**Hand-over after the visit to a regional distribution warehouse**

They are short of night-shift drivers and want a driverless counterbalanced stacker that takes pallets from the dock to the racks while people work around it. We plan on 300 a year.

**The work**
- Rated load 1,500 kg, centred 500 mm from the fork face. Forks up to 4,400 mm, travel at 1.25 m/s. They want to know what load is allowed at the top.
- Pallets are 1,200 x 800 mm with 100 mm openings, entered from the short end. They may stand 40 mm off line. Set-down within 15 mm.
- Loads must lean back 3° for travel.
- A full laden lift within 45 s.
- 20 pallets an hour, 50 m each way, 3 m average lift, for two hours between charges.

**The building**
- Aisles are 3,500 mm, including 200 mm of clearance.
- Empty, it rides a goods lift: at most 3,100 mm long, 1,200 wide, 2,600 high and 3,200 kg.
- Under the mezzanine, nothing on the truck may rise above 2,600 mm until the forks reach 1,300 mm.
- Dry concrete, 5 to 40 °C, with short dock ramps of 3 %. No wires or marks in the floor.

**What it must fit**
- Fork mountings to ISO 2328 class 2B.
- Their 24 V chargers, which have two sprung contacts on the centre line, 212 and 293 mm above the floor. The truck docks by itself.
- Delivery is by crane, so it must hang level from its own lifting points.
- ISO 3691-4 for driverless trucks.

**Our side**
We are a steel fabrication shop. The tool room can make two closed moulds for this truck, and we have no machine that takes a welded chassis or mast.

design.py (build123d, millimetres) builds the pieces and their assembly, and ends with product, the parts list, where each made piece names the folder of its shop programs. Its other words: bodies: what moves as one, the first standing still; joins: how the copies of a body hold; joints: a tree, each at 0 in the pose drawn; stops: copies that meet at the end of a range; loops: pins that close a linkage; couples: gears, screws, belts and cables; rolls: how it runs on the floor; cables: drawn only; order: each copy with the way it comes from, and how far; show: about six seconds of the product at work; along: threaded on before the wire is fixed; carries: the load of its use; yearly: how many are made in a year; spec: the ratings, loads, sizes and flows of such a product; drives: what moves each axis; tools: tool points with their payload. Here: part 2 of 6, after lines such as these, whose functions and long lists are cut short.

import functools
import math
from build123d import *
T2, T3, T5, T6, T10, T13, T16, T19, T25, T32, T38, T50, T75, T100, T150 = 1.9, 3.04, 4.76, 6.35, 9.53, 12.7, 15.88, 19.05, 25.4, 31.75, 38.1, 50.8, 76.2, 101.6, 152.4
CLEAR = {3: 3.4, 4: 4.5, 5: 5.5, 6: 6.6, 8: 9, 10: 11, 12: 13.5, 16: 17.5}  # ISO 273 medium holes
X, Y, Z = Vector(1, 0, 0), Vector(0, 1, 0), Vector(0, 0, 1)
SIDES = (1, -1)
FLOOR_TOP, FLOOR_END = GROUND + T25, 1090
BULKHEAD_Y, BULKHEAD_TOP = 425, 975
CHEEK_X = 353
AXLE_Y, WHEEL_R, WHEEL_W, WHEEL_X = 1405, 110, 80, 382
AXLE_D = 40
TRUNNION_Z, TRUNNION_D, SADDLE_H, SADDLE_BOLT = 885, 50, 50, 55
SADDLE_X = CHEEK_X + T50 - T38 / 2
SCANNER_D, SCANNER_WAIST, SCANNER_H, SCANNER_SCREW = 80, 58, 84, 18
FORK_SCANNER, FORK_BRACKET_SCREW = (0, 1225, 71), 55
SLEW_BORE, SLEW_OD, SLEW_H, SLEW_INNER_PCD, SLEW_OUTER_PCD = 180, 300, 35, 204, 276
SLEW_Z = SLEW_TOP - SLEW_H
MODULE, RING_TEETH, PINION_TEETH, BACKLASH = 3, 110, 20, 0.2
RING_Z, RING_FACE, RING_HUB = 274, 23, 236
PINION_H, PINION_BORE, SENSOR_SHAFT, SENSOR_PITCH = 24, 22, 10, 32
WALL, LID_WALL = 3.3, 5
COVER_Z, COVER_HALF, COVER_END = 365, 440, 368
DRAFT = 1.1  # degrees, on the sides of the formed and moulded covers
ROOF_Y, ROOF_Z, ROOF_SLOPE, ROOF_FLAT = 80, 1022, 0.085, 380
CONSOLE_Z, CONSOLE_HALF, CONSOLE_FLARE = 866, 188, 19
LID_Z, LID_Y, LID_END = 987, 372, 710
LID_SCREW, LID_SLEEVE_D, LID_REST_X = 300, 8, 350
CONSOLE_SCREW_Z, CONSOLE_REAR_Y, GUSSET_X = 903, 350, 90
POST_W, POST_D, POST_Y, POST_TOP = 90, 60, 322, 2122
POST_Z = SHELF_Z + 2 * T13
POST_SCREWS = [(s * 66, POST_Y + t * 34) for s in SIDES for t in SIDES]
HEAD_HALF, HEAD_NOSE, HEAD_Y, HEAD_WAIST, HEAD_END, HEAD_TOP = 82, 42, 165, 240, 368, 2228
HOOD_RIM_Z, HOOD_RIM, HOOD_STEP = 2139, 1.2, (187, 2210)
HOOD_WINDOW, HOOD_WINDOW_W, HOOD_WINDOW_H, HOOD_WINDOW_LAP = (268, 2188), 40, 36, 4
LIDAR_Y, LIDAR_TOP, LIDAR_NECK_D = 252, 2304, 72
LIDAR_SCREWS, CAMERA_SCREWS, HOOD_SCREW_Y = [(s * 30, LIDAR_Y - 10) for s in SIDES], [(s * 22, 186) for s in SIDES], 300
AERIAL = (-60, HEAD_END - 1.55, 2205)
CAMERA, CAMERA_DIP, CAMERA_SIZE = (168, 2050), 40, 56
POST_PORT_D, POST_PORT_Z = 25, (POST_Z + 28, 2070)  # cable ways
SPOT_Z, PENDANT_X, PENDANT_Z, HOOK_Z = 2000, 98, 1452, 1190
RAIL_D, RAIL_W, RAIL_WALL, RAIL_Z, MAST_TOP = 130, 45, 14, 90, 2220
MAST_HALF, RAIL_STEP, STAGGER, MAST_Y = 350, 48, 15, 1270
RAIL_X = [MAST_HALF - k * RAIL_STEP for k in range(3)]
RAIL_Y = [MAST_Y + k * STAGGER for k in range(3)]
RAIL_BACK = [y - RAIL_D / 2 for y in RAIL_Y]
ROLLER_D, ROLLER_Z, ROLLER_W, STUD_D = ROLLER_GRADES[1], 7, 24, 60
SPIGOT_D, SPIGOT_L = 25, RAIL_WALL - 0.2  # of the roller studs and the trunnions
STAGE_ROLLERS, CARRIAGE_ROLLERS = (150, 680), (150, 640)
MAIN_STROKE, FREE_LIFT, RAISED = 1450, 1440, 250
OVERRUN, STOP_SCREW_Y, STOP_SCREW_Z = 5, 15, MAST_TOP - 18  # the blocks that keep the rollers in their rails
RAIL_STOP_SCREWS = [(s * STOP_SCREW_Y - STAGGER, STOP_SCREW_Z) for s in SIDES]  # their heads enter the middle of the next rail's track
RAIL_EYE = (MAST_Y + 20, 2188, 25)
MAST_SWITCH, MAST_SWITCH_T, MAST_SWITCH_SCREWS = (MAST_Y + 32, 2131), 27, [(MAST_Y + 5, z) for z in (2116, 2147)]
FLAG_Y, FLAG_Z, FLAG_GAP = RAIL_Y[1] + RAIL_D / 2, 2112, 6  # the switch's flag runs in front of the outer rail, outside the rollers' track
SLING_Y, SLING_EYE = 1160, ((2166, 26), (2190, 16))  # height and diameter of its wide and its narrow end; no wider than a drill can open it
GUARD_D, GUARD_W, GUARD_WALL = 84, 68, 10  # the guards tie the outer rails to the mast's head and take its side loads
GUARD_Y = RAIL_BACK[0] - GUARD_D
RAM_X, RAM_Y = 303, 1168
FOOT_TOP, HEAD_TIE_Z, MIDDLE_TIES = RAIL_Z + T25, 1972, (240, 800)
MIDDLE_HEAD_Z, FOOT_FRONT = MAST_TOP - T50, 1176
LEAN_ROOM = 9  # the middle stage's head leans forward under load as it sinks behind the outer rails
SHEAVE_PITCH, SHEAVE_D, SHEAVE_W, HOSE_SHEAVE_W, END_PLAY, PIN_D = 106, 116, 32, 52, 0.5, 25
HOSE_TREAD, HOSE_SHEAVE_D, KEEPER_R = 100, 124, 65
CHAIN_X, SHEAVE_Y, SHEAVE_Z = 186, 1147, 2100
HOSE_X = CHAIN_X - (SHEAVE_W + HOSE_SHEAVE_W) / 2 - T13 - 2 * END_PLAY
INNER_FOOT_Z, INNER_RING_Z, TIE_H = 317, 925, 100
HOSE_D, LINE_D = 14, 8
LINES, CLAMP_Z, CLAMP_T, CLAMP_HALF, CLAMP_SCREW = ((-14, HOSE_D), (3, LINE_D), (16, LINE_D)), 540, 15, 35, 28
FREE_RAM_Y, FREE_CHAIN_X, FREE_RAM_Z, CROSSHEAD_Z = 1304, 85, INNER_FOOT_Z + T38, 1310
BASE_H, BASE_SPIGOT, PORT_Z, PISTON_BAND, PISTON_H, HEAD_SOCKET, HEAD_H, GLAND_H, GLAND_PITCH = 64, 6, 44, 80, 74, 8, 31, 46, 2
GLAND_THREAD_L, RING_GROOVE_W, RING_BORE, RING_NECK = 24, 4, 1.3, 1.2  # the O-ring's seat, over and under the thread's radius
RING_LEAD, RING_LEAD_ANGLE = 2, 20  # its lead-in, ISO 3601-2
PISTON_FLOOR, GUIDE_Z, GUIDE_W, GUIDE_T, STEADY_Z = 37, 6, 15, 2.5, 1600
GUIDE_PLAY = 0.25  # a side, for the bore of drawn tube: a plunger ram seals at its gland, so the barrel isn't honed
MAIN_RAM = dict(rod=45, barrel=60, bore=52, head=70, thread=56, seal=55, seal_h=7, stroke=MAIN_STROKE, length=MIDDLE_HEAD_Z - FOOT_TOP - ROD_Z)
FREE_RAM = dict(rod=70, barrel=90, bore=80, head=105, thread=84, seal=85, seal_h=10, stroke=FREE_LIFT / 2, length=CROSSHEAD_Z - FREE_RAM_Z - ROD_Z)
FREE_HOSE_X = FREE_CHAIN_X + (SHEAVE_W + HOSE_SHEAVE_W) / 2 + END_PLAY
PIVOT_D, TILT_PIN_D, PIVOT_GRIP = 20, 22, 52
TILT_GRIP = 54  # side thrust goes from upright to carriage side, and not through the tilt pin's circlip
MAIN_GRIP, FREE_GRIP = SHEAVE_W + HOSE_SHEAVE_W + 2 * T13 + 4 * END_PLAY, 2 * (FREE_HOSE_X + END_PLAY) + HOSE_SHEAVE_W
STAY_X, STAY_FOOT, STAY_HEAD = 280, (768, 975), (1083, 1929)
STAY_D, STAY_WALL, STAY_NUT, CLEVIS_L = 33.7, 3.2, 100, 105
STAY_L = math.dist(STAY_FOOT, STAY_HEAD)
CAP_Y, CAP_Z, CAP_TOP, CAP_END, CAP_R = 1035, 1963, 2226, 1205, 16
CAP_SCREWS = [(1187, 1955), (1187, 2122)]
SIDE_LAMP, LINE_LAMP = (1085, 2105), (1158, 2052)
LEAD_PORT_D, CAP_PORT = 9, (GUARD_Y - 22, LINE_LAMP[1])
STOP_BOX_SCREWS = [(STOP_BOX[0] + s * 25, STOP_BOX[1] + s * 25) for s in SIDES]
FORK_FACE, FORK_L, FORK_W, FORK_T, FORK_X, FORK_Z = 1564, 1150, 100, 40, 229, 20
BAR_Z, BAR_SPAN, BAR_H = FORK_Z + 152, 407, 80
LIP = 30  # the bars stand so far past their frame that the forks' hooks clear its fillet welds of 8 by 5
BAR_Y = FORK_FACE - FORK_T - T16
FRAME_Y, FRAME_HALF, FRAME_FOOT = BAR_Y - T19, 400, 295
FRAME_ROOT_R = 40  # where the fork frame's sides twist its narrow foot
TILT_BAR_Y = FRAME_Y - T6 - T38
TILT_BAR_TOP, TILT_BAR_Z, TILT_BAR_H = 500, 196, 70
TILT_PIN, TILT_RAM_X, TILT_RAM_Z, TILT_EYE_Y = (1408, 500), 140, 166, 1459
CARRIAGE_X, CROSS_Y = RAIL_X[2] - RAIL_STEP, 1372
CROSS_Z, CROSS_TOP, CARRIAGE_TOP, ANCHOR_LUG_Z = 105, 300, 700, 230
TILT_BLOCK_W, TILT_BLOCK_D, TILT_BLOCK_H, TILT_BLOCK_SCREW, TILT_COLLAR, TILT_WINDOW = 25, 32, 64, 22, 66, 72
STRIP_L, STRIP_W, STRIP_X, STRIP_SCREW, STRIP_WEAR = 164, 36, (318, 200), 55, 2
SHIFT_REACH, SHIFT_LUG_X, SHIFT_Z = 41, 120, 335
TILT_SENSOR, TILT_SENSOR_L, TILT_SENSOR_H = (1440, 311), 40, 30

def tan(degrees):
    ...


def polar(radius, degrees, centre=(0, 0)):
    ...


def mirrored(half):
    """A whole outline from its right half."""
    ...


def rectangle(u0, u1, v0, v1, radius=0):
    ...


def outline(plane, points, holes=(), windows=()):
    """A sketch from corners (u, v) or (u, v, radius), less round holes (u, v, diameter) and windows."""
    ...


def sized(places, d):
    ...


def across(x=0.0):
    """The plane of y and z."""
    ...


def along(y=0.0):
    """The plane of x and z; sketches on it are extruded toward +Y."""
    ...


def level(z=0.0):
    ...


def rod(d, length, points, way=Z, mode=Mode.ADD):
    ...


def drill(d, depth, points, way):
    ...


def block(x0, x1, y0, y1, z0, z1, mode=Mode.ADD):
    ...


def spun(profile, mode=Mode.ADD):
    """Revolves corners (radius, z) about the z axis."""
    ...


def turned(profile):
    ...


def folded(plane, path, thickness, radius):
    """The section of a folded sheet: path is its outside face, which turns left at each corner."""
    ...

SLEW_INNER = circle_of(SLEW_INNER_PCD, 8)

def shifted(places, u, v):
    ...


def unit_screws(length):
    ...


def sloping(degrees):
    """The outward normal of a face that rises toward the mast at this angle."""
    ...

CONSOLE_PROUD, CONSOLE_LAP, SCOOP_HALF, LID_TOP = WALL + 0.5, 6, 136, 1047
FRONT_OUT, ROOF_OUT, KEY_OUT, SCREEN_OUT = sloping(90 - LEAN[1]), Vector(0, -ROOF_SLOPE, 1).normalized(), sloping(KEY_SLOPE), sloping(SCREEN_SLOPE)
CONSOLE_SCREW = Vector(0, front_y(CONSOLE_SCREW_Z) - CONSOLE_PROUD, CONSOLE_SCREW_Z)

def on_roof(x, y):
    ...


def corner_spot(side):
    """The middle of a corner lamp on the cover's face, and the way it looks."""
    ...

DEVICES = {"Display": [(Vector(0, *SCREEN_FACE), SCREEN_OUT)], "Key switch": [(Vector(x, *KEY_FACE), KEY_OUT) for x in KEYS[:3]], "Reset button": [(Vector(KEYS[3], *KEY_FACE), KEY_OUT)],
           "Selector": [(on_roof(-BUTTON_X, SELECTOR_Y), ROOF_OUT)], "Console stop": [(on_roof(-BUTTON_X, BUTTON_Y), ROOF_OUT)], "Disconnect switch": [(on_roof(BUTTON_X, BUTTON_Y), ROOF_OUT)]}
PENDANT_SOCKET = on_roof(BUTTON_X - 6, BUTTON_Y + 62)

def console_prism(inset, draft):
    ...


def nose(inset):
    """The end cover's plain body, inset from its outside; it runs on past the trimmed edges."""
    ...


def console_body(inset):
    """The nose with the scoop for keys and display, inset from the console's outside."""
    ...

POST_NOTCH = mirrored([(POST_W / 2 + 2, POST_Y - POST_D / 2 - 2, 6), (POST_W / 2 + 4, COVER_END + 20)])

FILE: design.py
@functools.cache
def console_shell():
    with BuildPart() as part:
        add(console_body(0))
        add(console_prism(0, -DRAFT / 2), mode=Mode.INTERSECT)
        add(console_body(WALL), mode=Mode.SUBTRACT)
        block(-500, 500, -50, COVER_END, 800, 1100, Mode.INTERSECT)
        extrude(outline(level(1000), POST_NOTCH), 100, dir=Z, mode=Mode.SUBTRACT)
    return part.part


CONSOLE_REAR_SCREWS = [on_roof(s * (GUSSET_X + T13 / 2), CONSOLE_REAR_Y) for s in SIDES]
CONSOLE_HOLES = [*[(CLEAR[5], spot, ROOF_OUT) for spot in CONSOLE_REAR_SCREWS],
                 *[(22.5, *spot) for spots in DEVICES.values() for spot in spots], (12.5, PENDANT_SOCKET, ROOF_OUT), (CLEAR[5], CONSOLE_SCREW, FRONT_OUT)]


def make_console():
    with BuildPart() as part:
        add(console_shell())
        for d, spot, out in CONSOLE_HOLES:
            drill(d, 8, [spot + out], -out)
    return part.part


@functools.cache
def lid_body(inset):
    foot, lean = LID_Z - 40, lambda z: inset + (z - LID_Z) * tan(DRAFT)

    def section(y, shoulder, swell):
        top, slope = LID_TOP - inset, math.atan2(LID_TOP - shoulder, COVER_HALF - ROOF_FLAT)
        return outline(along(y), mirrored([(COVER_HALF - lean(foot), foot), (COVER_HALF - lean(shoulder), shoulder - inset * math.tan(math.pi / 4 - slope / 2), 16 - inset),
                                           (ROOF_FLAT - inset * math.tan(slope / 2), top, 40 - inset), (265, top, 60 + inset), (215, top + swell, 60 - inset)]))
    with BuildPart() as body:
        loft([section(LID_Y - 2, 992, 3), section(LID_END + 2, 1020, 12)], ruled=True)
        extrude(outline(across(), [(LID_Y + lean(foot), foot), (LID_END - lean(foot), foot), (LID_END - lean(1100), 1100), (LID_Y + lean(1100), 1100)]), 500, dir=X, both=True, mode=Mode.INTERSECT)
        ends = body.faces().sort_by(Axis.Y)
        fillet([e for f in (ends[0], ends[-1]) for e in f.edges() if e.center().Z > foot + 1], 9 - inset)
    return body.part


def make_lid():
    with BuildPart() as part:
        add(lid_body(0))
        add(lid_body(LID_WALL), mode=Mode.SUBTRACT)
        block(-500, 500, 300, 800, LID_Z, 1100, Mode.INTERSECT)
        drill(LID_SLEEVE_D + 0.5, 10, [(s * LID_SCREW, BULKHEAD_Y + T13 / 2, LID_TOP + 1) for s in SIDES], -Z)
    return part.part


def make_light_strip():
    foot, top = CONSOLE_HALF + 7 * tan(45 - CONSOLE_FLARE / 2), 118
    flare = lambda v: foot + (v + 7) * tan(CONSOLE_FLARE)
    with BuildPart() as part:
        extrude(outline(level(), mirrored([(foot + 14, -33, 40), (flare(top) + 16, top, 5), (flare(top), top, 5), (foot, -7, 36)])), T3, dir=Z)
    return part.part


def corner_lamp(side):
    spot, out = corner_spot(side)
    with BuildPart() as part:
        add(nose(-CONSOLE_PROUD))
        add(nose(-0.04), mode=Mode.SUBTRACT)
        extrude(outline(Plane(origin=spot + out * 10, x_dir=Z.cross(out), z_dir=out), [(-68, 33, 3), (0, -88, 30), (68, 33, 3)]), 60, dir=-out, mode=Mode.INTERSECT)
    return part.part


def make_right_corner_lamp():
    return corner_lamp(1)


def make_left_corner_lamp():
    return corner_lamp(-1)


# ---------------------------------------------------------------- sensor post

def head_plan(inset):
    return mirrored([(HEAD_NOSE - inset * 0.6, HEAD_Y + inset, 8 - inset), (HEAD_HALF - inset, HEAD_WAIST + inset * 0.25, 8 - inset), (HEAD_HALF - inset, HEAD_END - inset, 8 - inset)])


def make_post():
    with BuildPart() as part:
        extrude(outline(level(POST_Z), rectangle(-POST_W / 2, POST_W / 2, POST_Y - POST_D / 2, POST_Y + POST_D / 2, 6),
                        windows=[rectangle(-POST_W / 2 + 3, POST_W / 2 - 3, POST_Y - POST_D / 2 + 3, POST_Y + POST_D / 2 - 3, 3)]), POST_TOP - POST_Z, dir=Z)
        drill(POST_PORT_D, 3, [(0, POST_Y + POST_D / 2, POST_PORT_Z[0])], -Y)
        drill(POST_PORT_D, 3, [(0, POST_Y - POST_D / 2, POST_PORT_Z[1])], Y)
        drill(HOOK_D + 0.1, 3, [(POST_W / 2, POST_Y, HOOK_Z)], -X)
    return part.part


def make_lamp_pad():
    with BuildPart() as part:
        extrude(outline(along(POST_Y - POST_D / 2 - T10), rectangle(-15, 15, SPOT_Z - 15, SPOT_Z + 15, 6), [(0, SPOT_Z, 6)]), T10, dir=Y)
    return part.part


def make_post_flange():
    with BuildPart() as part:
        extrude(outline(level(POST_Z - T13), rectangle(-82, 82, POST_Y - 50, POST_Y + 50, 10), sized(POST_SCREWS, CLEAR[10])), T13, dir=Z)
    return part.part


def make_head_plate():
    inset, holes = HOOD_WALL - HOOD_RIM + 0.3, [*sized(LIDAR_SCREWS, CLEAR[5]), *sized(CAMERA_SCREWS, CLEAR[5]), (0, POST_Y + 8, 32)]
    with BuildPart() as part:
        extrude(outline(level(POST_TOP), head_plan(inset), holes), T10, dir=Z)
        for s in SIDES:
            drill(4, 12, [(s * (HEAD_HALF - inset), HOOD_SCREW_Y, POST_TOP + T10 / 2)], -s * X)
    return part.part


HOOD_Z, HOOD_WALL = POST_TOP - 3, 3
HOOD_HOLES = [(CLEAR[8], Vector(AERIAL), Y), *[(CLEAR[4], Vector(s * (HEAD_HALF + HOOD_RIM), HOOD_SCREW_Y, POST_TOP + T10 / 2), s * X) for s in SIDES]]


def hood_body(inset):
    top, (y, z) = HEAD_TOP - inset, HOOD_STEP
    step = [(HEAD_Y - 10, z - inset), (y + inset, z - inset), (y + inset + 2, top), (HEAD_Y - 10, top)]
    with BuildPart() as body:
        extrude(outline(level(HOOD_Z), head_plan(inset)), top - HOOD_Z, dir=Z, taper=DRAFT)
        fillet(body.faces().sort_by(Axis.Z)[-1].edges(), 3.5 - inset)
        extrude(outline(across(), step), HEAD_HALF, dir=X, both=True, mode=Mode.SUBTRACT)
        extrude(outline(level(HOOD_Z), head_plan(inset - HOOD_RIM)), HOOD_RIM_Z - HOOD_Z - inset, dir=Z, taper=DRAFT)
    return body.part


def louvres(side):
    """The vents of one side of the hood, and on the right its window."""
    with BuildPart() as part:
        if side > 0:
            with BuildSketch(across()):
                with Locations(HOOD_WINDOW):
                    RectangleRounded(HOOD_WINDOW_W, HOOD_WINDOW_H, 3)
            extrude(amount=HEAD_HALF + 30)
        for y in (190, 204, 218):
            extrude(outline(across(), [(y - 5, 2165), (y, 2165), (y + 8, 2190), (y + 3, 2190)]), HEAD_HALF + 30, dir=side * X)
    return part.part


def hood_shell():
    with BuildPart() as part:
        add(hood_body(0))
        add([hood_body(HOOD_WALL), *map(louvres, SIDES)], mode=Mode.SUBTRACT)
        drill(LIDAR_NECK_D + 2, HOOD_WALL, [(0, LIDAR_Y, HEAD_TOP)], -Z)
    return part.part


def make_head_hood():
    with BuildPart() as part:
        add(hood_shell())
        for d, spot, out in HOOD_HOLES:
            drill(d, HOOD_WALL + 2, [spot + out], -out)
    return part.part


def make_hood_window():
    """Smoked, and bonded inside the hood."""
    with BuildPart() as part:
        with BuildSketch():
            RectangleRounded(HOOD_WINDOW_W + 2 * HOOD_WINDOW_LAP, HOOD_WINDOW_H + 2 * HOOD_WINDOW_LAP, 3)
        extrude(amount=T3)
    return part.part


CAMERA_BACK_OUT = -sloping(90 + CAMERA_DIP)
CAMERA_BACK = Vector(0, *CAMERA) + CAMERA_BACK_OUT * (CAMERA_SIZE / 2)
CAMERA_UP, CAMERA_EAR, CAMERA_EAR_T, CAMERA_EAR_HOLES = sloping(CAMERA_DIP), 30, 3, [(22, -22), (-12, -22)]  # up from the camera's middle, and ahead of its back
CAMERA_EAR_SCREWS = [list(CAMERA_BACK + CAMERA_UP * up - CAMERA_BACK_OUT * ahead)[1:] for up, ahead in CAMERA_EAR_HOLES]


CAMERA_KNEE, CAMERA_TIP = CAMERA_BACK + CAMERA_UP * ((CAMERA_BACK.Y - HEAD_Y - 4) / -CAMERA_UP.Y), CAMERA_BACK - CAMERA_UP * 20
BRACKET_HALF, BRACKET_END, CAMERA_CHEEK_END, CAMERA_CHEEK_H = 38, 200, POST_Y - POST_D / 2 - 6, 32


def make_camera_bracket():
    path = [(BRACKET_END, POST_TOP), (CAMERA_KNEE.Y, POST_TOP), (CAMERA_KNEE.Y, CAMERA_KNEE.Z), (CAMERA_TIP.Y, CAMERA_TIP.Z)]
    with BuildPart() as part:
        extrude(folded(across(-BRACKET_HALF), path, T3, T3), 2 * BRACKET_HALF, dir=X)
        drill(CLEAR[5], T3, [(x, y, POST_TOP) for x, y in CAMERA_SCREWS], -Z)
    return part.part


def make_camera_cheek():
    heel = CAMERA_TIP + CAMERA_BACK_OUT * (CAMERA_EAR + 4)
    edge = [(CAMERA_CHEEK_END, POST_TOP), (CAMERA_KNEE.Y, POST_TOP, 2 * T3), (CAMERA_KNEE.Y, CAMERA_KNEE.Z, 2 * T3), (CAMERA_TIP.Y, CAMERA_TIP.Z), (heel.Y, heel.Z), (heel.Y + 12, POST_TOP - CAMERA_CHEEK_H - 4, 10),
            (CAMERA_CHEEK_END, POST_TOP - CAMERA_CHEEK_H, 6)]
    with BuildPart() as part:
        extrude(outline(across(), edge, sized(CAMERA_EAR_SCREWS, 4)), T3, dir=X)
    return part.part


def make_pendant_cradle():
    x = POST_W / 2
    with BuildPart() as part:
        extrude(folded(along(POST_Y - 38), [(PENDANT_X + 40, PENDANT_Z), (x, PENDANT_Z), (x, PENDANT_Z - 112)], T3, T3), 76, dir=Y)
        extrude(outline(level(PENDANT_Z), rectangle(PENDANT_X - 23, PENDANT_X + 23, POST_Y - 23, POST_Y + 23, 6)), T3, dir=-Z, mode=Mode.SUBTRACT)
    return part.part


HOOK_D, HOOK_REACH, HOOK_R, HOOK_TIP = 12, 97, 24, 12


def make_cable_hook():
    with BuildPart() as part:
        with BuildLine() as path:
            FilletPolyline((0, 0, 0), (HOOK_REACH + HOOK_R, 0, 0), (HOOK_REACH + HOOK_R, HOOK_R + HOOK_TIP, 0), radius=HOOK_R)
        with BuildSketch(Plane.YZ):
            Circle(HOOK_D / 2)
        sweep(path=path.line)
    return part.part


# ---------------------------------------------------------------- running gear

def gear_outline(teeth):
    """Involute teeth of 20 degrees, one of them on the x axis."""
    pitch, alpha = MODULE * teeth / 2, math.radians(20)
    base, tip, root = pitch * math.cos(alpha), pitch + MODULE, pitch - 1.25 * MODULE
    involute = lambda r: math.tan(a := math.acos(min(base / r, 1))) - a
    half = lambda r: math.degrees((math.pi * MODULE / 2 - BACKLASH) / (2 * pitch) + involute(pitch) - involute(r))
    start = max(base, root)
    radii = (start, start + 0.4 * (tip - start), tip)
    step = 360 / teeth
    gap = [polar(start, half(start)), polar(root, half(start)), polar(root, step - half(start)), polar(start, step - half(start))]
    with BuildLine() as tooth:
        ThreePointArc(*[polar(r, -half(r)) for r in radii])
        Line(polar(tip, -half(tip)), polar(tip, half(tip)))
        ThreePointArc(*[polar(r, half(r)) for r in radii])
        Polyline(*(gap if start > root else gap[1:3]))
    with BuildSketch() as sketch:
        make_face([edge.rotate(Axis.Z, k * step) for k in range(teeth) for edge in tooth.edges()])
    return sketch.sketch


def make_ring_gear():
    with BuildPart() as part:
        extrude(gear_outline(RING_TEETH), RING_FACE)
        rod(RING_HUB, SLEW_Z - RING_Z, [(0, 0, 0)])
        drill(SLEW_BORE, SLEW_Z - RING_Z, [(0, 0, 0)], Z)
        drill(CLEAR[10], SLEW_Z - RING_Z, [(x, y, 0) for x, y in SLEW_INNER], Z)
    return part.part


KEYWAY_W, KEYWAY_TOP = 6, PINION_BORE / 2 + 2.8  # DIN 6885


def make_steering_pinion():
    with BuildPart() as part:
        extrude(gear_outline(PINION_TEETH), PINION_H)
        drill(PINION_BORE, PINION_H, [(0, 0, 0)], Z)
        block(0, KEYWAY_TOP, -KEYWAY_W / 2, KEYWAY_W / 2, 0, PINION_H, Mode.SUBTRACT)
    return part.part


SENSOR_FACE, SENSOR_HUB, SENSOR_HUB_D = 12, 14, 26
SENSOR_PIN_Z = SENSOR_FACE + SENSOR_HUB / 2
SPRING_PIN_D = 3  # nominal diameter: that of the drilled hole
SPRING_PIN_L = 24  # length
SPRING_PIN_WALL = 0.6  # wall thickness
SPRING_PIN_CHAMFER = 0.6  # length of the tapered ends
SPRING_PIN_SLOT = 0.36  # slot width, fitted


def make_sensor_pinion():
    """A spring pin through its hub and the sensor's shaft drives it and holds it up."""
    with BuildPart() as part:
        extrude(gear_outline(PINION_TEETH), SENSOR_FACE)
        rod(SENSOR_HUB_D, SENSOR_FACE + SENSOR_HUB, [(0, 0, 0)])
        drill(SENSOR_SHAFT, SENSOR_FACE + SENSOR_HUB, [(0, 0, 0)], Z)
        drill(SPRING_PIN_D, SENSOR_HUB_D, [(SENSOR_HUB_D / 2, 0, SENSOR_PIN_Z)], -X)
    return part.part


BEARING_OD, BEARING_W, BEARING_X = 80, 18, (392, 434)  # 6208, one each side of the tread's middle
AXLE_L = BEARING_X[1] + BEARING_W - CHEEK_X - 0.5


def make_stub_axle():
    r = AXLE_D / 2 - 0.01
    with BuildPart() as part:
        spun([(0, -6), (27, -6), (28, -5), (28, 0), (r, 0), (r, AXLE_L - 1), (r - 1, AXLE_L), (0, AXLE_L)])
        drill(12, 34, [(0, 0, AXLE_L)], -Z)
    return part.part


def ring(bore, outside, height, edge=0.5):
    a, b = bore / 2, outside / 2
    with BuildPart() as part:
        spun([(a + edge, 0), (b - edge, 0), (b, edge), (b, height - edge), (b - edge, height), (a + edge, height), (a, height - edge), (a, edge)] if edge else rectangle(a, b, 0, height))
    return part.part


def make_axle_collar():
    return ring(AXLE_D + 0.2, 52, BEARING_X[0] - CHEEK_X - T25, 0)


def make_bearing_spacer():
    return ring(AXLE_D + 0.2, 52, BEARING_X[1] - BEARING_X[0] - BEARING_W, 0)


AXLE_WASHER_T = 7


def make_axle_washer():
    bore, sink = CLEAR[12] / 2, 13.5
    return turned([(bore, 0), (26, 0), (26, AXLE_WASHER_T), (sink, AXLE_WASHER_T), (bore, AXLE_WASHER_T - sink + bore)])


HUB_CAP_D, HUB_CAP_H, HUB_CAP_WALL, HUB_CAP_PLAY, HUB_CAP_BARB = 146, 24, 2, 0.3, 0.5
HUB_CAP_X = WHEEL_X + WHEEL_W + 1 - HUB_CAP_H
FINGERS, FINGER_L, FINGER_GAP_D, FINGER_GAP_ANGLE = 3, 18, 12.7, 102
BARB_Z, BARB_IN, BARB_OUT = 4, 15, 25  # its height, and the slopes in degrees by which it goes in and comes out


def hub_cap_blank():
    r, barb = HUB_CAP_D / 2, HUB_CAP_PLAY + HUB_CAP_BARB
    bore = r - HUB_CAP_WALL
    return turned([(bore, 0), (r + barb - (BARB_Z - 0.6) * tan(BARB_IN), 0), (r + barb, BARB_Z - 0.6), (r + barb, BARB_Z), (r, BARB_Z + barb / tan(BARB_OUT)),
                   (r, HUB_CAP_H - 1), (r - 1, HUB_CAP_H), (0, HUB_CAP_H), (0, HUB_CAP_H - 3), (bore, HUB_CAP_H - 3)])


FINGER_R = (HUB_CAP_D - HUB_CAP_WALL) / 2


def make_hub_cap():
    """Three fingers spring into the groove in the hub's mouth."""
    with BuildPart() as part:
        add(hub_cap_blank())
        for k in range(FINGERS):
            with BuildSketch():
                SlotArc(Edge.make_circle(FINGER_R, start_angle=k * 360 / FINGERS, end_angle=k * 360 / FINGERS + FINGER_GAP_ANGLE), FINGER_GAP_D)
            extrude(amount=FINGER_L, mode=Mode.SUBTRACT)
    return part.part


# ---------------------------------------------------------------- mast

def rail(side, holes, taps=()):
    """A length of mast profile with holes (y from its middle, z, diameter) through its web, and blind taps from outside."""
    d, w = RAIL_D / 2, RAIL_WALL
    with BuildPart() as part:  # without the profile's root radii
        extrude(outline(level(), mirrored([(d, 0), (d, RAIL_W), (d - w, RAIL_W), (d - w, w)])), MAST_TOP - RAIL_Z, dir=Z)
        for depth, rows in ((w, holes), (w - 3, taps)):
            for y, z, size in rows:
                drill(size, depth, [(side * y, 0, z - RAIL_Z)], Y)
    return part.part


OUTER_HOLES = [(MAST_Y, TRUNNION_Z, SPIGOT_D), RAIL_EYE]
STAGE_HOLES = [*[(-STAGGER, z, SPIGOT_D) for z in STAGE_ROLLERS], *sized(RAIL_STOP_SCREWS, CLEAR[10])]


def make_right_outer_rail():
    return rail(1, [(y - MAST_Y, z, d) for y, z, d in OUTER_HOLES], sized(shifted(MAST_SWITCH_SCREWS, -MAST_Y, 0), 6))


def make_left_outer_rail():
    return rail(-1, [(y - MAST_Y, z, d) for y, z, d in OUTER_HOLES])


def make_right_stage_rail():
    return rail(1, STAGE_HOLES)


def make_left_stage_rail():
    return rail(-1, STAGE_HOLES)


def stop_block(roller_top):
    """Screwed into the head of a rail, just over the highest place of the roller that runs there."""
    with BuildPart() as part:
        extrude(outline(across(), rectangle(-45, 45, round(roller_top + ROLLER_D / 2 + OVERRUN), MAST_TOP - 2, 4), sized(RAIL_STOP_SCREWS, 10)), T19, dir=X)
    return part.part


def make_stage_stop():
    return stop_block(STAGE_ROLLERS[1] + MAIN_STROKE)


def make_carriage_stop():
    return stop_block(CARRIAGE_ROLLERS[1] + FREE_LIFT)


def make_switch_flag():
    """On the middle rail's front flange; the mast switch sees it when the mast is down, and nothing else comes near its nose."""
    with BuildPart() as part:
        extrude(outline(along(FLAG_Y), rectangle(RAIL_X[1] - 35, MAST_HALF + MAST_SWITCH_T, FLAG_Z - 15, FLAG_Z + 15, 4)), T6, dir=Y)
    return part.part


def guard_face(side):
    """The outer face of a ram guard at the sling eye, with its v axis up."""
    origin, out = (Vector(SLING_Y - GUARD_Y, 0, -FOOT_TOP), -Y) if side > 0 else (Vector(0, SLING_Y - GUARD_Y, -FOOT_TOP), -X)
    return Plane(origin=origin, x_dir=Z.cross(out), z_dir=out)


(SLING_LOW, SLING_WIDE), (SLING_HIGH, SLING_NARROW) = SLING_EYE
SLING_LEAN = math.degrees(math.asin((SLING_WIDE - SLING_NARROW) / 2 / (SLING_HIGH - SLING_LOW)))
SLING_FLANK = [polar(d / 2, SLING_LEAN, (0, z)) for z, d in SLING_EYE]


def ram_guard(side):
    """The angle behind an outer rail, with the eye by which this end of the truck is slung. Its corner is the origin; the right one stands a quarter turned."""
    w, h = (GUARD_D, GUARD_W) if side > 0 else (GUARD_W, GUARD_D)
    spot = lambda y, z: (y - GUARD_Y, 0, z - FOOT_TOP) if side > 0 else (0, y - GUARD_Y, z - FOOT_TOP)
    with BuildPart() as part:
        extrude(outline(level(), [(0, 0), (w, 0), (w, GUARD_WALL), (GUARD_WALL, GUARD_WALL), (GUARD_WALL, h), (0, h)]), MAST_TOP - FOOT_TOP, dir=Z)
        for d, places in ((6, [*CAP_SCREWS, LINE_LAMP]), (4, STOP_BOX_SCREWS)):
            drill(d, GUARD_WALL, [spot(y, z) for y, z in places], Y if side > 0 else X)
        with BuildSketch(guard_face(side)):
            Polygon(*mirrored(SLING_FLANK), align=None)
            for z, d in SLING_EYE:
                with Locations((0, z)):
                    Circle(d / 2)
        extrude(amount=-GUARD_WALL, mode=Mode.SUBTRACT)
    return part.part


def make_right_ram_guard():
    return ram_guard(1)


def make_left_ram_guard():
    return ram_guard(-1)


def make_ram_steady():
    """Holds a main ram's barrel near its head against buckling."""
    reach, side, back = RAIL_BACK[0] - RAM_Y, MAST_HALF - GUARD_WALL, GUARD_Y + GUARD_WALL
    edge = [(RAM_X - reach, back, 10), (side, back), (side, RAM_Y + reach), (RAM_X - reach, RAM_Y + reach, reach - 1)]
    with BuildPart() as part:
        extrude(outline(level(), edge, [(RAM_X, RAM_Y, MAIN_RAM["barrel"] + 1.2)]), T6, dir=Z)
    return part.part


FORK_BRACKET_SCREWS = [(s * FORK_BRACKET_SCREW, RAIL_Z + T25 / 2) for s in SIDES]


def make_mast_foot():
    half = [(MAST_HALF, FLOOR_END + 10), (MAST_HALF, RAIL_BACK[0]), (262, RAIL_BACK[0]), (232, FOOT_FRONT)]
    with BuildPart() as part:
        extrude(outline(level(RAIL_Z), mirrored(half), [(s * RAM_X, RAM_Y, CLEAR[12]) for s in SIDES]), T25, dir=Z)
        drill(6, 16, [(x, FOOT_FRONT, z) for x, z in FORK_BRACKET_SCREWS], -Y)
    return part.part


def make_fork_scanner_bracket():
    """Screwed to the mast's foot; its lip guards the scanner up to just under the optics."""
    _, y, z = FORK_SCANNER
    wide, narrow, front = FORK_BRACKET_SCREW + 15, SCANNER_D / 2, y + SCANNER_D / 2 + 12
    with BuildPart() as part:
        extrude(folded(across(-wide), [(FOOT_FRONT, FOOT_TOP), (FOOT_FRONT, z - T5), (front, z - T5), (front, z + SCANNER_WAIST - 8)], T5, T5), 2 * wide, dir=X)
        extrude(outline(level(), mirrored([(wide, FOOT_FRONT), (wide, FOOT_FRONT + 20), (narrow, front - 20), (narrow, front)])), z + SCANNER_H, dir=Z, mode=Mode.INTERSECT)
        drill(CLEAR[5], T5, [(s * SCANNER_SCREW, y, z) for s in SIDES], -Z)
        drill(CLEAR[6], T5, [(x, FOOT_FRONT, height) for x, height in FORK_BRACKET_SCREWS], Y)
    return part.part


def make_mast_tie():
    with BuildPart() as part:
        extrude(outline(along(GUARD_Y - T19), rectangle(-MAST_HALF + 10, MAST_HALF - 10, TRUNNION_Z - 140, TRUNNION_Z, 6)), T19, dir=Y)
    return part.part


REAR_RUN, FRONT_RUN = SHEAVE_Y - SHEAVE_PITCH / 2, SHEAVE_Y + SHEAVE_PITCH / 2
FREE_REAR_RUN, FREE_FRONT_RUN = FREE_RAM_Y - SHEAVE_PITCH / 2, FREE_RAM_Y + SHEAVE_PITCH / 2
MAIN_ENCODER, FREE_ENCODER, ENCODER_L = (0, 1092), (165, 2190), 50
HEAD_CLAMP = (SHEAVE_Y - (HOSE_TREAD + LINE_D) / 2, HEAD_TIE_Z + T38 / 2)
CLAMP_SCREW_X = [s * HOSE_X + t * CLAMP_SCREW for s in SIDES for t in SIDES]

def make_mast_head():
    half, floor = CLAMP_HALF + 3, HEAD_CLAMP[0] - CLAMP_T
    hose_way = [(HOSE_X + half, GUARD_Y), (HOSE_X + half, floor, 3), (HOSE_X - half, floor, 3), (HOSE_X - half, GUARD_Y)]
    with BuildPart() as part:
        extrude(outline(level(HEAD_TIE_Z), mirrored([(MAST_HALF - 10, CAP_Y + 8, 16), (MAST_HALF - 10, GUARD_Y), *hose_way]), [(s * CHAIN_X, REAR_RUN, CLEAR[16]) for s in SIDES]), T38, dir=Z)
        drill(5, 12, [(x, y, HEAD_TIE_Z + T38) for x, y in shifted(unit_screws(ENCODER_L), *MAIN_ENCODER)], -Z)
        drill(6, 14, [(x, floor, HEAD_CLAMP[1]) for x in CLAMP_SCREW_X], -Y)
    return part.part


def make_line_clamp():
    """One half; two of them grip the lines."""
    with BuildPart() as part:
        extrude(outline(level(-T19 / 2), rectangle(-CLAMP_HALF, CLAMP_HALF, 0, CLAMP_T), [(x, 0, d - 0.2) for x, d in LINES]), T19, dir=Z)
        drill(CLEAR[6], CLAMP_T, [(s * CLAMP_SCREW, 0, 0) for s in SIDES], Y)
    return part.part


def make_clamp_plate():
    """Spreads the screws' pressure over a line clamp."""
    with BuildPart() as part:
        extrude(outline(along(CLAMP_T), rectangle(-CLAMP_HALF, CLAMP_HALF, -T19 / 2, T19 / 2, 2), [(s * CLAMP_SCREW, 0, CLEAR[6]) for s in SIDES]), T2, dir=Y)
    return part.part


def make_stay_head_lug():
    y, z = STAY_HEAD
    with BuildPart() as part:
        extrude(outline(across(-T19 / 2), [(y - 32, HEAD_TIE_Z), (y - 26, z - 26, 24), (y + 26, z - 26, 24), (y + 32, HEAD_TIE_Z)], [(y, z, PIVOT_D + 0.5)]), T19, dir=X)
    return part.part


def make_trunnion():
    """Its spigot sits in the rail's web, and its collar takes a fillet of 8 all round."""
    r, spigot, step = TRUNNION_D / 2 - 0.1, SPIGOT_D / 2 - 0.02, SADDLE_X - T38 / 2 - MAST_HALF - 0.2
    with BuildPart() as part:
        spun([(0, -SPIGOT_L), (spigot - 1, -SPIGOT_L), (spigot, 1 - SPIGOT_L), (spigot, 0), (40, 0), (40, step), (r, step), (r, step + T38 - 2), (r - 2, step + T38), (0, step + T38)])
    return part.part


# The middle stage's ties reach round the inner stage and its chains
MIDDLE_FRONT = [(RAIL_X[1], RAIL_BACK[1]), (RAIL_X[1] - RAIL_W, RAIL_BACK[1]), (250, 1212), (232, 1205), (222, 1175, 8)]


def make_middle_tie():
    with BuildPart() as part:
        extrude(outline(level(), mirrored([(263, 1134, 8), (263, 1185), (287, 1207), (RAIL_X[1], 1207), *MIDDLE_FRONT])), T38, dir=Z)
    return part.part


def make_middle_head():
    end, front = RAM_X + 22, RAIL_BACK[0] - LEAN_ROOM
    half = [(270, 1108, 8), (278, 1134), (end, 1134), (end, front), (RAIL_X[1], front), *MIDDLE_FRONT]
    with BuildPart() as part:
        extrude(outline(level(MIDDLE_HEAD_Z), mirrored(half), [(s * RAM_X, RAM_Y, CLEAR[12]) for s in SIDES]), T50, dir=Z)
    return part.part


def make_sheave_bracket():
    with BuildPart() as part:
        extrude(outline(across(-T13 / 2), [(SHEAVE_Y - 28, MIDDLE_HEAD_Z), (SHEAVE_Y - 28, SHEAVE_Z - 30, 24), (SHEAVE_Y + 28, SHEAVE_Z - 30, 24), (SHEAVE_Y + 28, MIDDLE_HEAD_Z)], [(SHEAVE_Y, SHEAVE_Z, PIN_D)]), T13, dir=X)
        drill(6, 30, [(0, SHEAVE_Y, SHEAVE_Z)], -Z)
    return part.part


INNER_HALF, INNER_TIE_Y = 245, RAIL_BACK[2] - T19


def inner_tie(holes=(), height=TIE_H):
    with BuildPart() as part:
        extrude(outline(along(INNER_TIE_Y), rectangle(-INNER_HALF, INNER_HALF, 0, height), holes), T19, dir=Y)
    return part.part


def make_inner_tie():
    return inner_tie([(0, PORT_Z, 36)])


INNER_HEAD_Z, HOSE_TIE_H = MAST_TOP - TIE_H - 2, 40


def make_hose_tie():
    return inner_tie([(x, HOSE_TIE_H / 2, CLEAR[6]) for x in CLAMP_SCREW_X], HOSE_TIE_H)


def make_anchor_beam():
    """Stands on the inner ring and carries the pull of the free lift chains to the rails."""
    return inner_tie()


def make_inner_head():
    return inner_tie(sized(shifted(unit_screws(ENCODER_L), FREE_ENCODER[0], FREE_ENCODER[1] - INNER_HEAD_Z), 5))


def make_inner_foot():
    half = [(210, 1181, 8), (214, INNER_TIE_Y), (INNER_HALF, INNER_TIE_Y), (INNER_HALF, RAIL_BACK[2]), (56, RAIL_BACK[2], 10), (50, FREE_RAM_Y + 50, 20)]
    with BuildPart() as part:
        extrude(outline(level(INNER_FOOT_Z), mirrored(half), [(0, FREE_RAM_Y, CLEAR[12]), *[(s * CHAIN_X, FRONT_RUN, CLEAR[16]) for s in SIDES]]), T38, dir=Z)
    return part.part


def make_inner_ring():
    """Steadies the free lift ram and anchors its chains."""
    half = [(INNER_HALF, INNER_TIE_Y), (INNER_HALF, RAIL_BACK[2]), (106, RAIL_BACK[2]), (106, FREE_REAR_RUN + 26, 8), (66, FREE_REAR_RUN + 26, 8), (66, FREE_RAM_Y + 62, 56)]
    with BuildPart() as part:
        extrude(outline(level(INNER_RING_Z), mirrored(half), [(0, FREE_RAM_Y, FREE_RAM["barrel"] + 2), *[(s * FREE_CHAIN_X, FREE_REAR_RUN, CLEAR[16]) for s in SIDES]]), T25, dir=Z)
    return part.part


CROSSHEAD_HALF, CROSSHEAD_SCREW = FREE_CHAIN_X - SHEAVE_W / 2 - END_PLAY, 24


def make_crosshead():
    with BuildPart() as part:
        extrude(outline(level(), rectangle(-CROSSHEAD_HALF, CROSSHEAD_HALF, -38, 38, 6), [(0, s * CROSSHEAD_SCREW, CLEAR[10]) for s in SIDES]), T50, dir=Z)
        drill(PIN_D, 2 * CROSSHEAD_HALF, [(CROSSHEAD_HALF, 0, T50 / 2)], -X)
        drill(6, T50 / 2, [(0, 0, T50)], -Z)
    return part.part


def make_chain_keeper():
    """Reaches over a chain sheave and a hose sheave of the crosshead, so that nothing slack can leave them."""
    low, root, tip = T50 / 2 + KEEPER_R, CROSSHEAD_HALF - 4, FREE_HOSE_X + HOSE_SHEAVE_W / 2
    with BuildPart() as part:
        extrude(outline(along(-T10 / 2), [(root - 26, T50), (root, T50), (root, low, 3), (tip, low), (tip, low + 14, 6), (root - 26, low + 14, 20)]), T10, dir=Y)
    return part.part


def sheave(bore, width, tread, flange):
    r, w = flange / 2, width / 2
    with BuildPart() as part:
        spun([(bore / 2, -w), (r, -w), (r, 4 - w), (tread / 2, 4 - w), (tread / 2, w - 4), (r, w - 4), (r, w), (bore / 2, w)])
    return part.part


CHAIN_PITCH, CHAIN_D, CHAIN_PIN, LEAF = 15.875, 15, 5.96, 2.44  # leaf chain LH1044, ISO 4347


def make_chain_sheave():
    return sheave(28, SHEAVE_W, SHEAVE_PITCH - CHAIN_D, SHEAVE_D)


def make_hose_sheave():
    return sheave(PIN_D + 0.2, HOSE_SHEAVE_W, HOSE_TREAD, HOSE_SHEAVE_D)


CIRCLIP_GROOVE = {20: 19, 22: 21, 25: 23.9}  # DIN 471


def headed_pin(d, grip):
    r, groove = d / 2 - 0.02, CIRCLIP_GROOVE[d] / 2
    with BuildPart() as part:
        spun([(0, -4), (r + 2.5, -4), (r + 3, -3.5), (r + 3, 0), (r, 0), (r, grip), (groove, grip), (groove, grip + 1.3), (r, grip + 1.3), (r, grip + 4), (r - 1, grip + 5), (0, grip + 5)])
    return part.part


def make_pivot_pin():
    return headed_pin(PIVOT_D, PIVOT_GRIP)


def make_tilt_pin():
    return headed_pin(TILT_PIN_D, TILT_GRIP)


def make_sheave_pin():
    return headed_pin(PIN_D, MAIN_GRIP)


def make_crosshead_pin():
    return headed_pin(PIN_D, FREE_GRIP)


def barrel_length(ram):
    return BASE_SPIGOT + PISTON_BAND + ram["stroke"]


def ram_base_profile(ram):
    r, spigot, top = ram["barrel"] / 2, ram["bore"] / 2 - 0.15, BASE_H + BASE_SPIGOT
    return [(6, 0), (r - 1, 0), (r, 1), (r, BASE_H), (spigot, BASE_H), (spigot, top - 1), (spigot - 1, top), (0, top), (0, 28), (6, 28)]


def ram_base(ram):
    r, top = ram["barrel"] / 2, BASE_H + BASE_SPIGOT
    with BuildPart() as part:
        spun(ram_base_profile(ram))
        drill(10, top - PORT_Z + 6, [(0, 0, top)], -Z)
        drill(16, 17, [(r, 0, PORT_Z)], -X)
        drill(8, r - 2, [(r, 0, PORT_Z)], -X)
    return part.part


def ram_barrel(ram):
    return ring(ram["bore"], ram["barrel"], barrel_length(ram), 0)


def ram_head(ram):
    """The cone at its mouth is wider than the gland's O-ring, and eases it into the bore."""
    r, socket, thread = ram["head"] / 2, ram["barrel"] / 2 + 0.1, ram["thread"] / 2
    seat = thread + RING_BORE
    with BuildPart() as part:
        spun([(socket, -HEAD_SOCKET), (r, -HEAD_SOCKET), (r, HEAD_H), (seat + RING_LEAD * tan(RING_LEAD_ANGLE), HEAD_H), (seat, HEAD_H - RING_LEAD), (seat, GLAND_THREAD_L),
              (thread, GLAND_THREAD_L), (thread, 0), (socket, 0)])
    return part.part


BLEED_Z, SEAL_Z, WIPER_H, WIPER_LIP, SPANNER_HOLES = HEAD_H + 12, HEAD_H + 24, 4, 2.5, (120, 240)
WIPER_Z = HEAD_H + GLAND_H - WIPER_LIP - WIPER_H


def ram_gland(ram):
    """Air gathers in the groove under the seal and is let out by the bleed screw; the wiper snaps in behind a lip."""
    r, rod_r, seal, thread, top = ram["head"] / 2, ram["rod"] / 2, ram["seal"] / 2, ram["thread"] / 2, HEAD_H + GLAND_H
    bore, seal_top = rod_r + 0.05, SEAL_Z + ram["seal_h"] + 0.3
    neck, land, land_z = thread - RING_NECK, thread + RING_BORE - 0.05, GLAND_THREAD_L + RING_GROOVE_W
    with BuildPart() as part:
        spun([(bore, 0), (thread - 1, 0), (thread, 1), (thread, GLAND_THREAD_L), (neck, GLAND_THREAD_L), (neck, land_z), (land, land_z), (land, HEAD_H), (r, HEAD_H), (r, top - 1), (r - 1, top),
              (rod_r + 2, top), (rod_r + 2, WIPER_Z + WIPER_H), (rod_r + 4, WIPER_Z + WIPER_H), (rod_r + 4, WIPER_Z), (bore, WIPER_Z), (bore, seal_top), (seal, seal_top), (seal, SEAL_Z), (bore, SEAL_Z),
              (bore, BLEED_Z + 5), (bore + 1, BLEED_Z + 5), (bore + 1, BLEED_Z - 5), (bore, BLEED_Z - 5)])
        drill(8, r, [(r, 0, BLEED_Z)], -X)
        for a in SPANNER_HOLES:
            drill(6, 5, [(*polar(r, a), BLEED_Z)], polar(-1, a))
    return part.part


def ram_piston(ram):
    """Centres the rod in its socket, guides it on a tape and stops it at the gland; oil passes through the cross hole."""
    r, groove, socket, top = ram["bore"] / 2 - 0.5, ram["bore"] / 2 - GUIDE_PLAY - GUIDE_T, ram["rod"] / 2 + 0.03, GUIDE_Z + GUIDE_W + 0.2
    with BuildPart() as part:
        spun([(14, 0), (r - 1, 0), (r, 1), (r, GUIDE_Z), (groove, GUIDE_Z), (groove, top), (r, top), (r, PISTON_BAND), (socket, PISTON_BAND), (socket, PISTON_H),
              (CLEAR[16] / 2, PISTON_H), (CLEAR[16] / 2, PISTON_H - PISTON_FLOOR), (14, PISTON_H - PISTON_FLOOR)])
        drill(5, r, [(r, 0, top + 8)], -X)
    return part.part


ROD_LEAD = (0.45, 4)  # the cone at the top, ground since a rod is too long for the lathe; the seals go on over a fitting sleeve that sits on it


def ram_rod(ram, d, top_holes):
    r, top, (rise, run) = ram["rod"] / 2, ram["length"], ROD_LEAD
    with BuildPart() as part:
        spun([(0, 0), (r, 0), (r, top - run), (r - rise, top), (0, top)])
        drill(16, 30, [(0, 0, 0)], Z)
        drill(d, 26, [(0, y, top) for y in top_holes], -Z)
    return part.part


def make_main_ram_base():
    return ram_base(MAIN_RAM)


def make_main_ram_barrel():
    return ram_barrel(MAIN_RAM)


def make_main_ram_head():
    return ram_head(MAIN_RAM)


def make_main_ram_gland():
    return ram_gland(MAIN_RAM)


def make_main_ram_piston():
    return ram_piston(MAIN_RAM)


def make_main_ram_rod():
    return ram_rod(MAIN_RAM, 12, [0])


def make_free_ram_base():
    return ram_base(FREE_RAM)


def make_free_ram_barrel():
    return ram_barrel(FREE_RAM)


def make_free_ram_head():
    return ram_head(FREE_RAM)


def make_free_ram_gland():
    return ram_gland(FREE_RAM)


def make_free_ram_piston():
    return ram_piston(FREE_RAM)


def make_free_ram_rod():
    return ram_rod(FREE_RAM, 10, [-CROSSHEAD_SCREW, CROSSHEAD_SCREW])


PLUG_Z, PLUG_H, PLUG_SPIGOT = STAY_NUT + 10, 22, 12
STAY_TUBE_L = STAY_L - CLEVIS_L - PLUG_Z - PLUG_H


def make_stay_tube():
    return ring(STAY_D - 2 * STAY_WALL, STAY_D, STAY_TUBE_L, 0)


def make_stay_plug():
    r, spigot = STAY_D / 2, STAY_D / 2 - STAY_WALL - 0.15
    with BuildPart() as part:
        spun([(10, 0), (r - 1, 0), (r, 1), (r, PLUG_H), (spigot, PLUG_H), (spigot, PLUG_H + PLUG_SPIGOT), (10, PLUG_H + PLUG_SPIGOT)])
    return part.part


def make_stay_clevis():
    with BuildPart() as part:
        extrude(outline(along(-T38 / 2), mirrored([(20, -CLEVIS_L), (T25, 20 - CLEVIS_L), (T25, 24), (10, 24), (10, -38, 5)])), T38, dir=Y)
        drill(PIVOT_D + 0.5, T50, [(T25, 0, 0)], -X)
    return part.part


def make_mast_cap():
    x, low, high = MAST_HALF + T3, CAP_SCREWS[0][1] - 18, CAP_SCREWS[1][1] + 20
    side = [(CAP_Y - 10, CAP_Z), (GUARD_Y - 3, CAP_Z, 8), (GUARD_Y + 14, low, 8), (CAP_END, low, 10), (CAP_END, high, 10), (GUARD_Y + 12, high + 8, 14), (GUARD_Y - 5, CAP_TOP, 10), (CAP_Y - 10, CAP_TOP)]
    with BuildPart() as part:
        extrude(folded(level(low), [(-x, CAP_END), (-x, CAP_Y), (x, CAP_Y), (x, CAP_END)], T3, CAP_R), CAP_TOP - low, dir=Z)
        extrude(outline(across(-x), side), 2 * x, dir=X, mode=Mode.INTERSECT)
        for d, places in ((CLEAR[6], [*CAP_SCREWS, LINE_LAMP]), (CLEAR[12], [SIDE_LAMP]), (LEAD_PORT_D, [CAP_PORT])):
            drill(d, 2 * x, [(-x, y, z) for y, z in places], X)
    return part.part


# ---------------------------------------------------------------- carriage and forks

def make_carriage_side():
    y, z = TILT_PIN
    edge = [(1252, 95, 20), (CROSS_Y, 95), (CROSS_Y, z - 45), (y + 28, z - 32, 24), (y + 28, z + 32, 24), (CROSS_Y, z + 45), (CROSS_Y, CARRIAGE_TOP), (1252, CARRIAGE_TOP, 20)]
    with BuildPart() as part:
        extrude(outline(across(), edge, [(y, z, TILT_PIN_D + 3), *[(RAIL_Y[2], height, SPIGOT_D) for height in CARRIAGE_ROLLERS]]), T25, dir=X)
    return part.part


TILT_BLOCK_X = [s * TILT_RAM_X + t * ((TILT_COLLAR + TILT_BLOCK_W) / 2 + END_PLAY) for s in SIDES for t in SIDES]
TILT_BLOCK_SCREWS = [(x, TILT_RAM_Z + s * TILT_BLOCK_SCREW) for x in TILT_BLOCK_X for s in SIDES]
JUNCTION, JUNCTION_L = (0, 650), 120


def make_carriage_beam():
    holes = [*[(s * TILT_RAM_X, TILT_RAM_Z, TILT_WINDOW) for s in SIDES], *sized(TILT_BLOCK_SCREWS, 8)]
    with BuildPart() as part:
        extrude(outline(along(CROSS_Y), rectangle(-CARRIAGE_X, CARRIAGE_X, CROSS_Z, CROSS_TOP), holes), T19, dir=Y)
    return part.part


def make_tilt_block():
    """Holds the bush of one trunnion; the load presses it onto the carriage's beam."""
    with BuildPart() as part:
        Box(TILT_BLOCK_W, TILT_BLOCK_D, TILT_BLOCK_H)
        drill(PIVOT_D + 3, TILT_BLOCK_W, [(TILT_BLOCK_W / 2, 0, 0)], -X)
        drill(CLEAR[8], TILT_BLOCK_D, [(0, TILT_BLOCK_D / 2, s * TILT_BLOCK_SCREW) for s in SIDES], -Y)
    return part.part


def make_carriage_head():
    with BuildPart() as part:
        extrude(outline(along(CROSS_Y), rectangle(-CARRIAGE_X, CARRIAGE_X, CARRIAGE_TOP - 100, CARRIAGE_TOP), sized(shifted(unit_screws(JUNCTION_L), *JUNCTION), 5)), T19, dir=Y)
    return part.part


ANCHOR_LUG_NOSE, ANCHOR_LUG_ROOT = 36, 80


def make_anchor_lug():
    """Its seams go round both ends of the root, and stop short of the anchor's nuts."""
    with BuildPart() as part:
        extrude(outline(level(ANCHOR_LUG_Z), mirrored([(ANCHOR_LUG_NOSE / 2, FREE_FRONT_RUN - 22, 12), (ANCHOR_LUG_ROOT / 2, CROSS_Y)]), [(0, FREE_FRONT_RUN, CLEAR[16])]), T25, dir=Z)
    return part.part


def make_tilt_upright():
    y, z = TILT_PIN
    low, high = TILT_BAR_Z + TILT_BAR_H, TILT_BAR_TOP - TILT_BAR_H
    edge = [(y - 8, TILT_BAR_Z), (TILT_BAR_Y, TILT_BAR_Z), (TILT_BAR_Y, low), (TILT_BAR_Y + 34, low), (TILT_BAR_Y + 34, high), (TILT_BAR_Y, high), (TILT_BAR_Y, z + 32, 12), (y - 30, z + 32, 24), (y - 30, z - 40, 20), (y - 8, z - 120)]
    with BuildPart() as part:
        extrude(outline(across(), edge, [(y, z, TILT_PIN_D)]), T25, dir=X)
        drill(6, 32, [(T25 / 2, y, z)], Z)
        drill(5, 12, [(T25, TILT_SENSOR[0], TILT_SENSOR[1] + u) for u, _ in unit_screws(TILT_SENSOR_L)], -X)
    return part.part


def strip_screws(x):
    return [s * x + t * STRIP_SCREW for s in SIDES for t in SIDES]


TOP_STRIP_Y, REAR_STRIP_Z, LOW_STRIP_Z = TILT_BAR_Y + T38 / 2, TILT_BAR_TOP - STRIP_W / 2 - 2, TILT_BAR_Z + TILT_BAR_H / 2


def make_tilt_top_bar():
    with BuildPart() as part:
        extrude(outline(along(TILT_BAR_Y), rectangle(-FRAME_HALF, FRAME_HALF, TILT_BAR_TOP - TILT_BAR_H, TILT_BAR_TOP)), T38, dir=Y)
        drill(5, 15, [(x, TILT_BAR_Y, REAR_STRIP_Z) for x in strip_screws(STRIP_X[0])], Y)
        drill(5, 15, [(x, TOP_STRIP_Y, TILT_BAR_TOP) for x in strip_screws(STRIP_X[0])], -Z)
    return part.part


def make_tilt_low_bar():
    with BuildPart() as part:
        extrude(outline(along(TILT_BAR_Y), rectangle(-FRAME_FOOT, FRAME_FOOT, TILT_BAR_Z, TILT_BAR_Z + TILT_BAR_H)), T38, dir=Y)
        drill(5, 15, [(x, TILT_BAR_Y + T38, LOW_STRIP_Z) for x in strip_screws(STRIP_X[1])], -Y)
    return part.part


def make_tilt_lug():
    y, z, front = TILT_EYE_Y, TILT_RAM_Z, TILT_BAR_Y + T38
    r = front - y
    with BuildPart() as part:
        extrude(outline(across(), [(TILT_BAR_Y, TILT_BAR_Z), (y - r, z + 8, 12), (y - r, z - r, 22), (front, z - r, 22), (front, TILT_BAR_Z)], [(y, z, PIVOT_D)]), T13, dir=X)
        drill(6, r, [(T13 / 2, y, z)], -Z)
    return part.part


STRIP_SINK = 5.6 + STRIP_WEAR


def make_wear_strip():
    with BuildPart() as part:
        extrude(outline(level(), rectangle(-STRIP_L / 2, STRIP_L / 2, -STRIP_W / 2, STRIP_W / 2, 3)), T6, dir=Z)
        with Locations(*[(s * STRIP_SCREW, 0, T6) for s in SIDES]):
            CounterSinkHole(CLEAR[5] / 2, STRIP_SINK, counter_sink_angle=90)
    return part.part


FRAME_Z, FRAME_TOP = BAR_Z + LIP, BAR_Z + BAR_SPAN - LIP
PALLET_CAMERA, PALLET_CAMERA_L, KEEPER_SCREW = (0, 330), 90, 14


def make_fork_frame():
    windows = [rectangle(s * (SHIFT_LUG_X + 40), s * 345, 295, 465, 25) for s in SIDES]
    holes = [*sized(shifted(unit_screws(PALLET_CAMERA_L), *PALLET_CAMERA), 5), (0, 420, 30)]
    with BuildPart() as part:
        extrude(outline(along(FRAME_Y), mirrored([(FRAME_FOOT, FRAME_Z), (FRAME_FOOT, 252, FRAME_ROOT_R), (FRAME_HALF, 252, 8), (FRAME_HALF, FRAME_TOP)]), holes, windows), T19, dir=Y)
        drill(10, 26, [(s * KEEPER_SCREW, FRAME_Y + T19 / 2, FRAME_Z) for s in SIDES], Z)
        for s in SIDES:  # for a load backrest
            drill(10, 20, [(s * FRAME_HALF, FRAME_Y + T19 / 2, z) for z in (280, 520)], -s * X)
    return part.part


NOTCH_W, NOTCH_DEPTH, NOTCH_PITCH = 17, 13, 50
FORK_STOPS = [(s * (FORK_X + FORK_W / 2 + 14), BAR_Z + BAR_SPAN - BAR_H / 2) for s in SIDES]  # keep the forks on the low bar and clear of the wheels


def make_fork_top_bar():
    top = BAR_Z + BAR_SPAN
    notches = [p for x in (FORK_X - k * NOTCH_PITCH for k in range(3)) for p in ((x + NOTCH_W / 2, top), (x + NOTCH_W / 2, top - NOTCH_DEPTH), (x - NOTCH_W / 2, top - NOTCH_DEPTH), (x - NOTCH_W / 2, top))]
    with BuildPart() as part:
        extrude(outline(along(BAR_Y), mirrored([(FRAME_HALF, top - BAR_H), (FRAME_HALF, top), *notches]), sized(FORK_STOPS, 10)), T16, dir=Y)
    return part.part


def make_fork_low_bar():
    with BuildPart() as part:
        extrude(outline(along(BAR_Y), rectangle(-FRAME_FOOT, FRAME_FOOT, BAR_Z, BAR_Z + BAR_H)), T16, dir=Y)
    return part.part


HOOK_SEAT, HOOK_BACK, HOOK_LEG, HOOK_LEG_T = TILT_BAR_TOP + T6, TILT_BAR_Y - T6 - 0.2, 45, 28


def shift_hook(stock):
    """With stock on the two faces that slide on the wear strips."""
    seat, face, heel, toe = HOOK_SEAT - stock, HOOK_BACK + stock, HOOK_BACK - HOOK_LEG_T, HOOK_SEAT - HOOK_LEG
    with BuildPart() as part:
        extrude(outline(across(-T75 / 2), [(FRAME_Y, seat), (FRAME_Y, FRAME_TOP - 4), (heel, FRAME_TOP - 4, 20), (heel, toe, 8), (face, toe), (face, seat)]), T75, dir=X)
    return part.part


def make_shift_hook():
    return shift_hook(0)


SHIFT_SET_WAY = Vector(polar(1, 210))  # a key reaches the set screws past the cylinder


def make_shift_lug():
    """Two stand on the left tilt upright and two on the fork frame; the pin is at the origin."""
    with BuildPart() as part:
        extrude(outline(level(), mirrored([(23, -23, 20), (28, SHIFT_REACH)]), [(0, 0, PIVOT_D)]), T13, dir=Z)
        drill(6, 28, [(0, 0, T13 / 2)], SHIFT_SET_WAY)
    return part.part


def make_keeper():
    """Keeps the fork frame from lifting off or swinging out. The low bar's seam stops 10 short of it on each side."""
    back, floor = TILT_BAR_Y - 2, TILT_BAR_Z - 4
    edge = [(BAR_Y - 0.5, FRAME_Z), (FRAME_Y, FRAME_Z), (FRAME_Y, floor), (back, floor), (back, floor + 22), (back - 18, floor + 22), (back - 18, BAR_Z, 10), (BAR_Y - 0.5, BAR_Z)]
    with BuildPart() as part:
        extrude(outline(across(-T50 / 2), edge), T50, dir=X)
        drill(CLEAR[10], LIP, [(s * KEEPER_SCREW, FRAME_Y + T19 / 2, BAR_Z) for s in SIDES], Z)
    return part.part


# ---------------------------------------------------------------- bought units: forks and chains

FORK_TOP, FORK_TIP, TIP_T = BAR_Z + BAR_SPAN + 32, FORK_FACE + FORK_L, 20
HOOK_PLAY = 0.6  # of the machined hooks; the bars are welded in a jig to 407 at most
FORK_TAPER_Y, TIP_LEAD, TIP_HALF = FORK_FACE + 550, 60, 28
TIP_SENSOR_Y, TIP_SENSOR_L, TIP_ROOF, TIP_SENSOR_H = FORK_TIP - 28, 32, FORK_Z + FORK_T - 7, 9
TIP_SCREWS = [(s * 6, TIP_SENSOR_Y) for s in SIDES]
GROOVE, GROOVE_R = 6, 43
GROOVE_PATH = [(FORK_FACE - FORK_T / 2, 400), (FORK_FACE - FORK_T / 2, FORK_Z + FORK_T / 2), (FORK_TAPER_Y, FORK_Z + FORK_T / 2), (FORK_TIP - 83, TIP_ROOF - TIP_SENSOR_H / 2)]
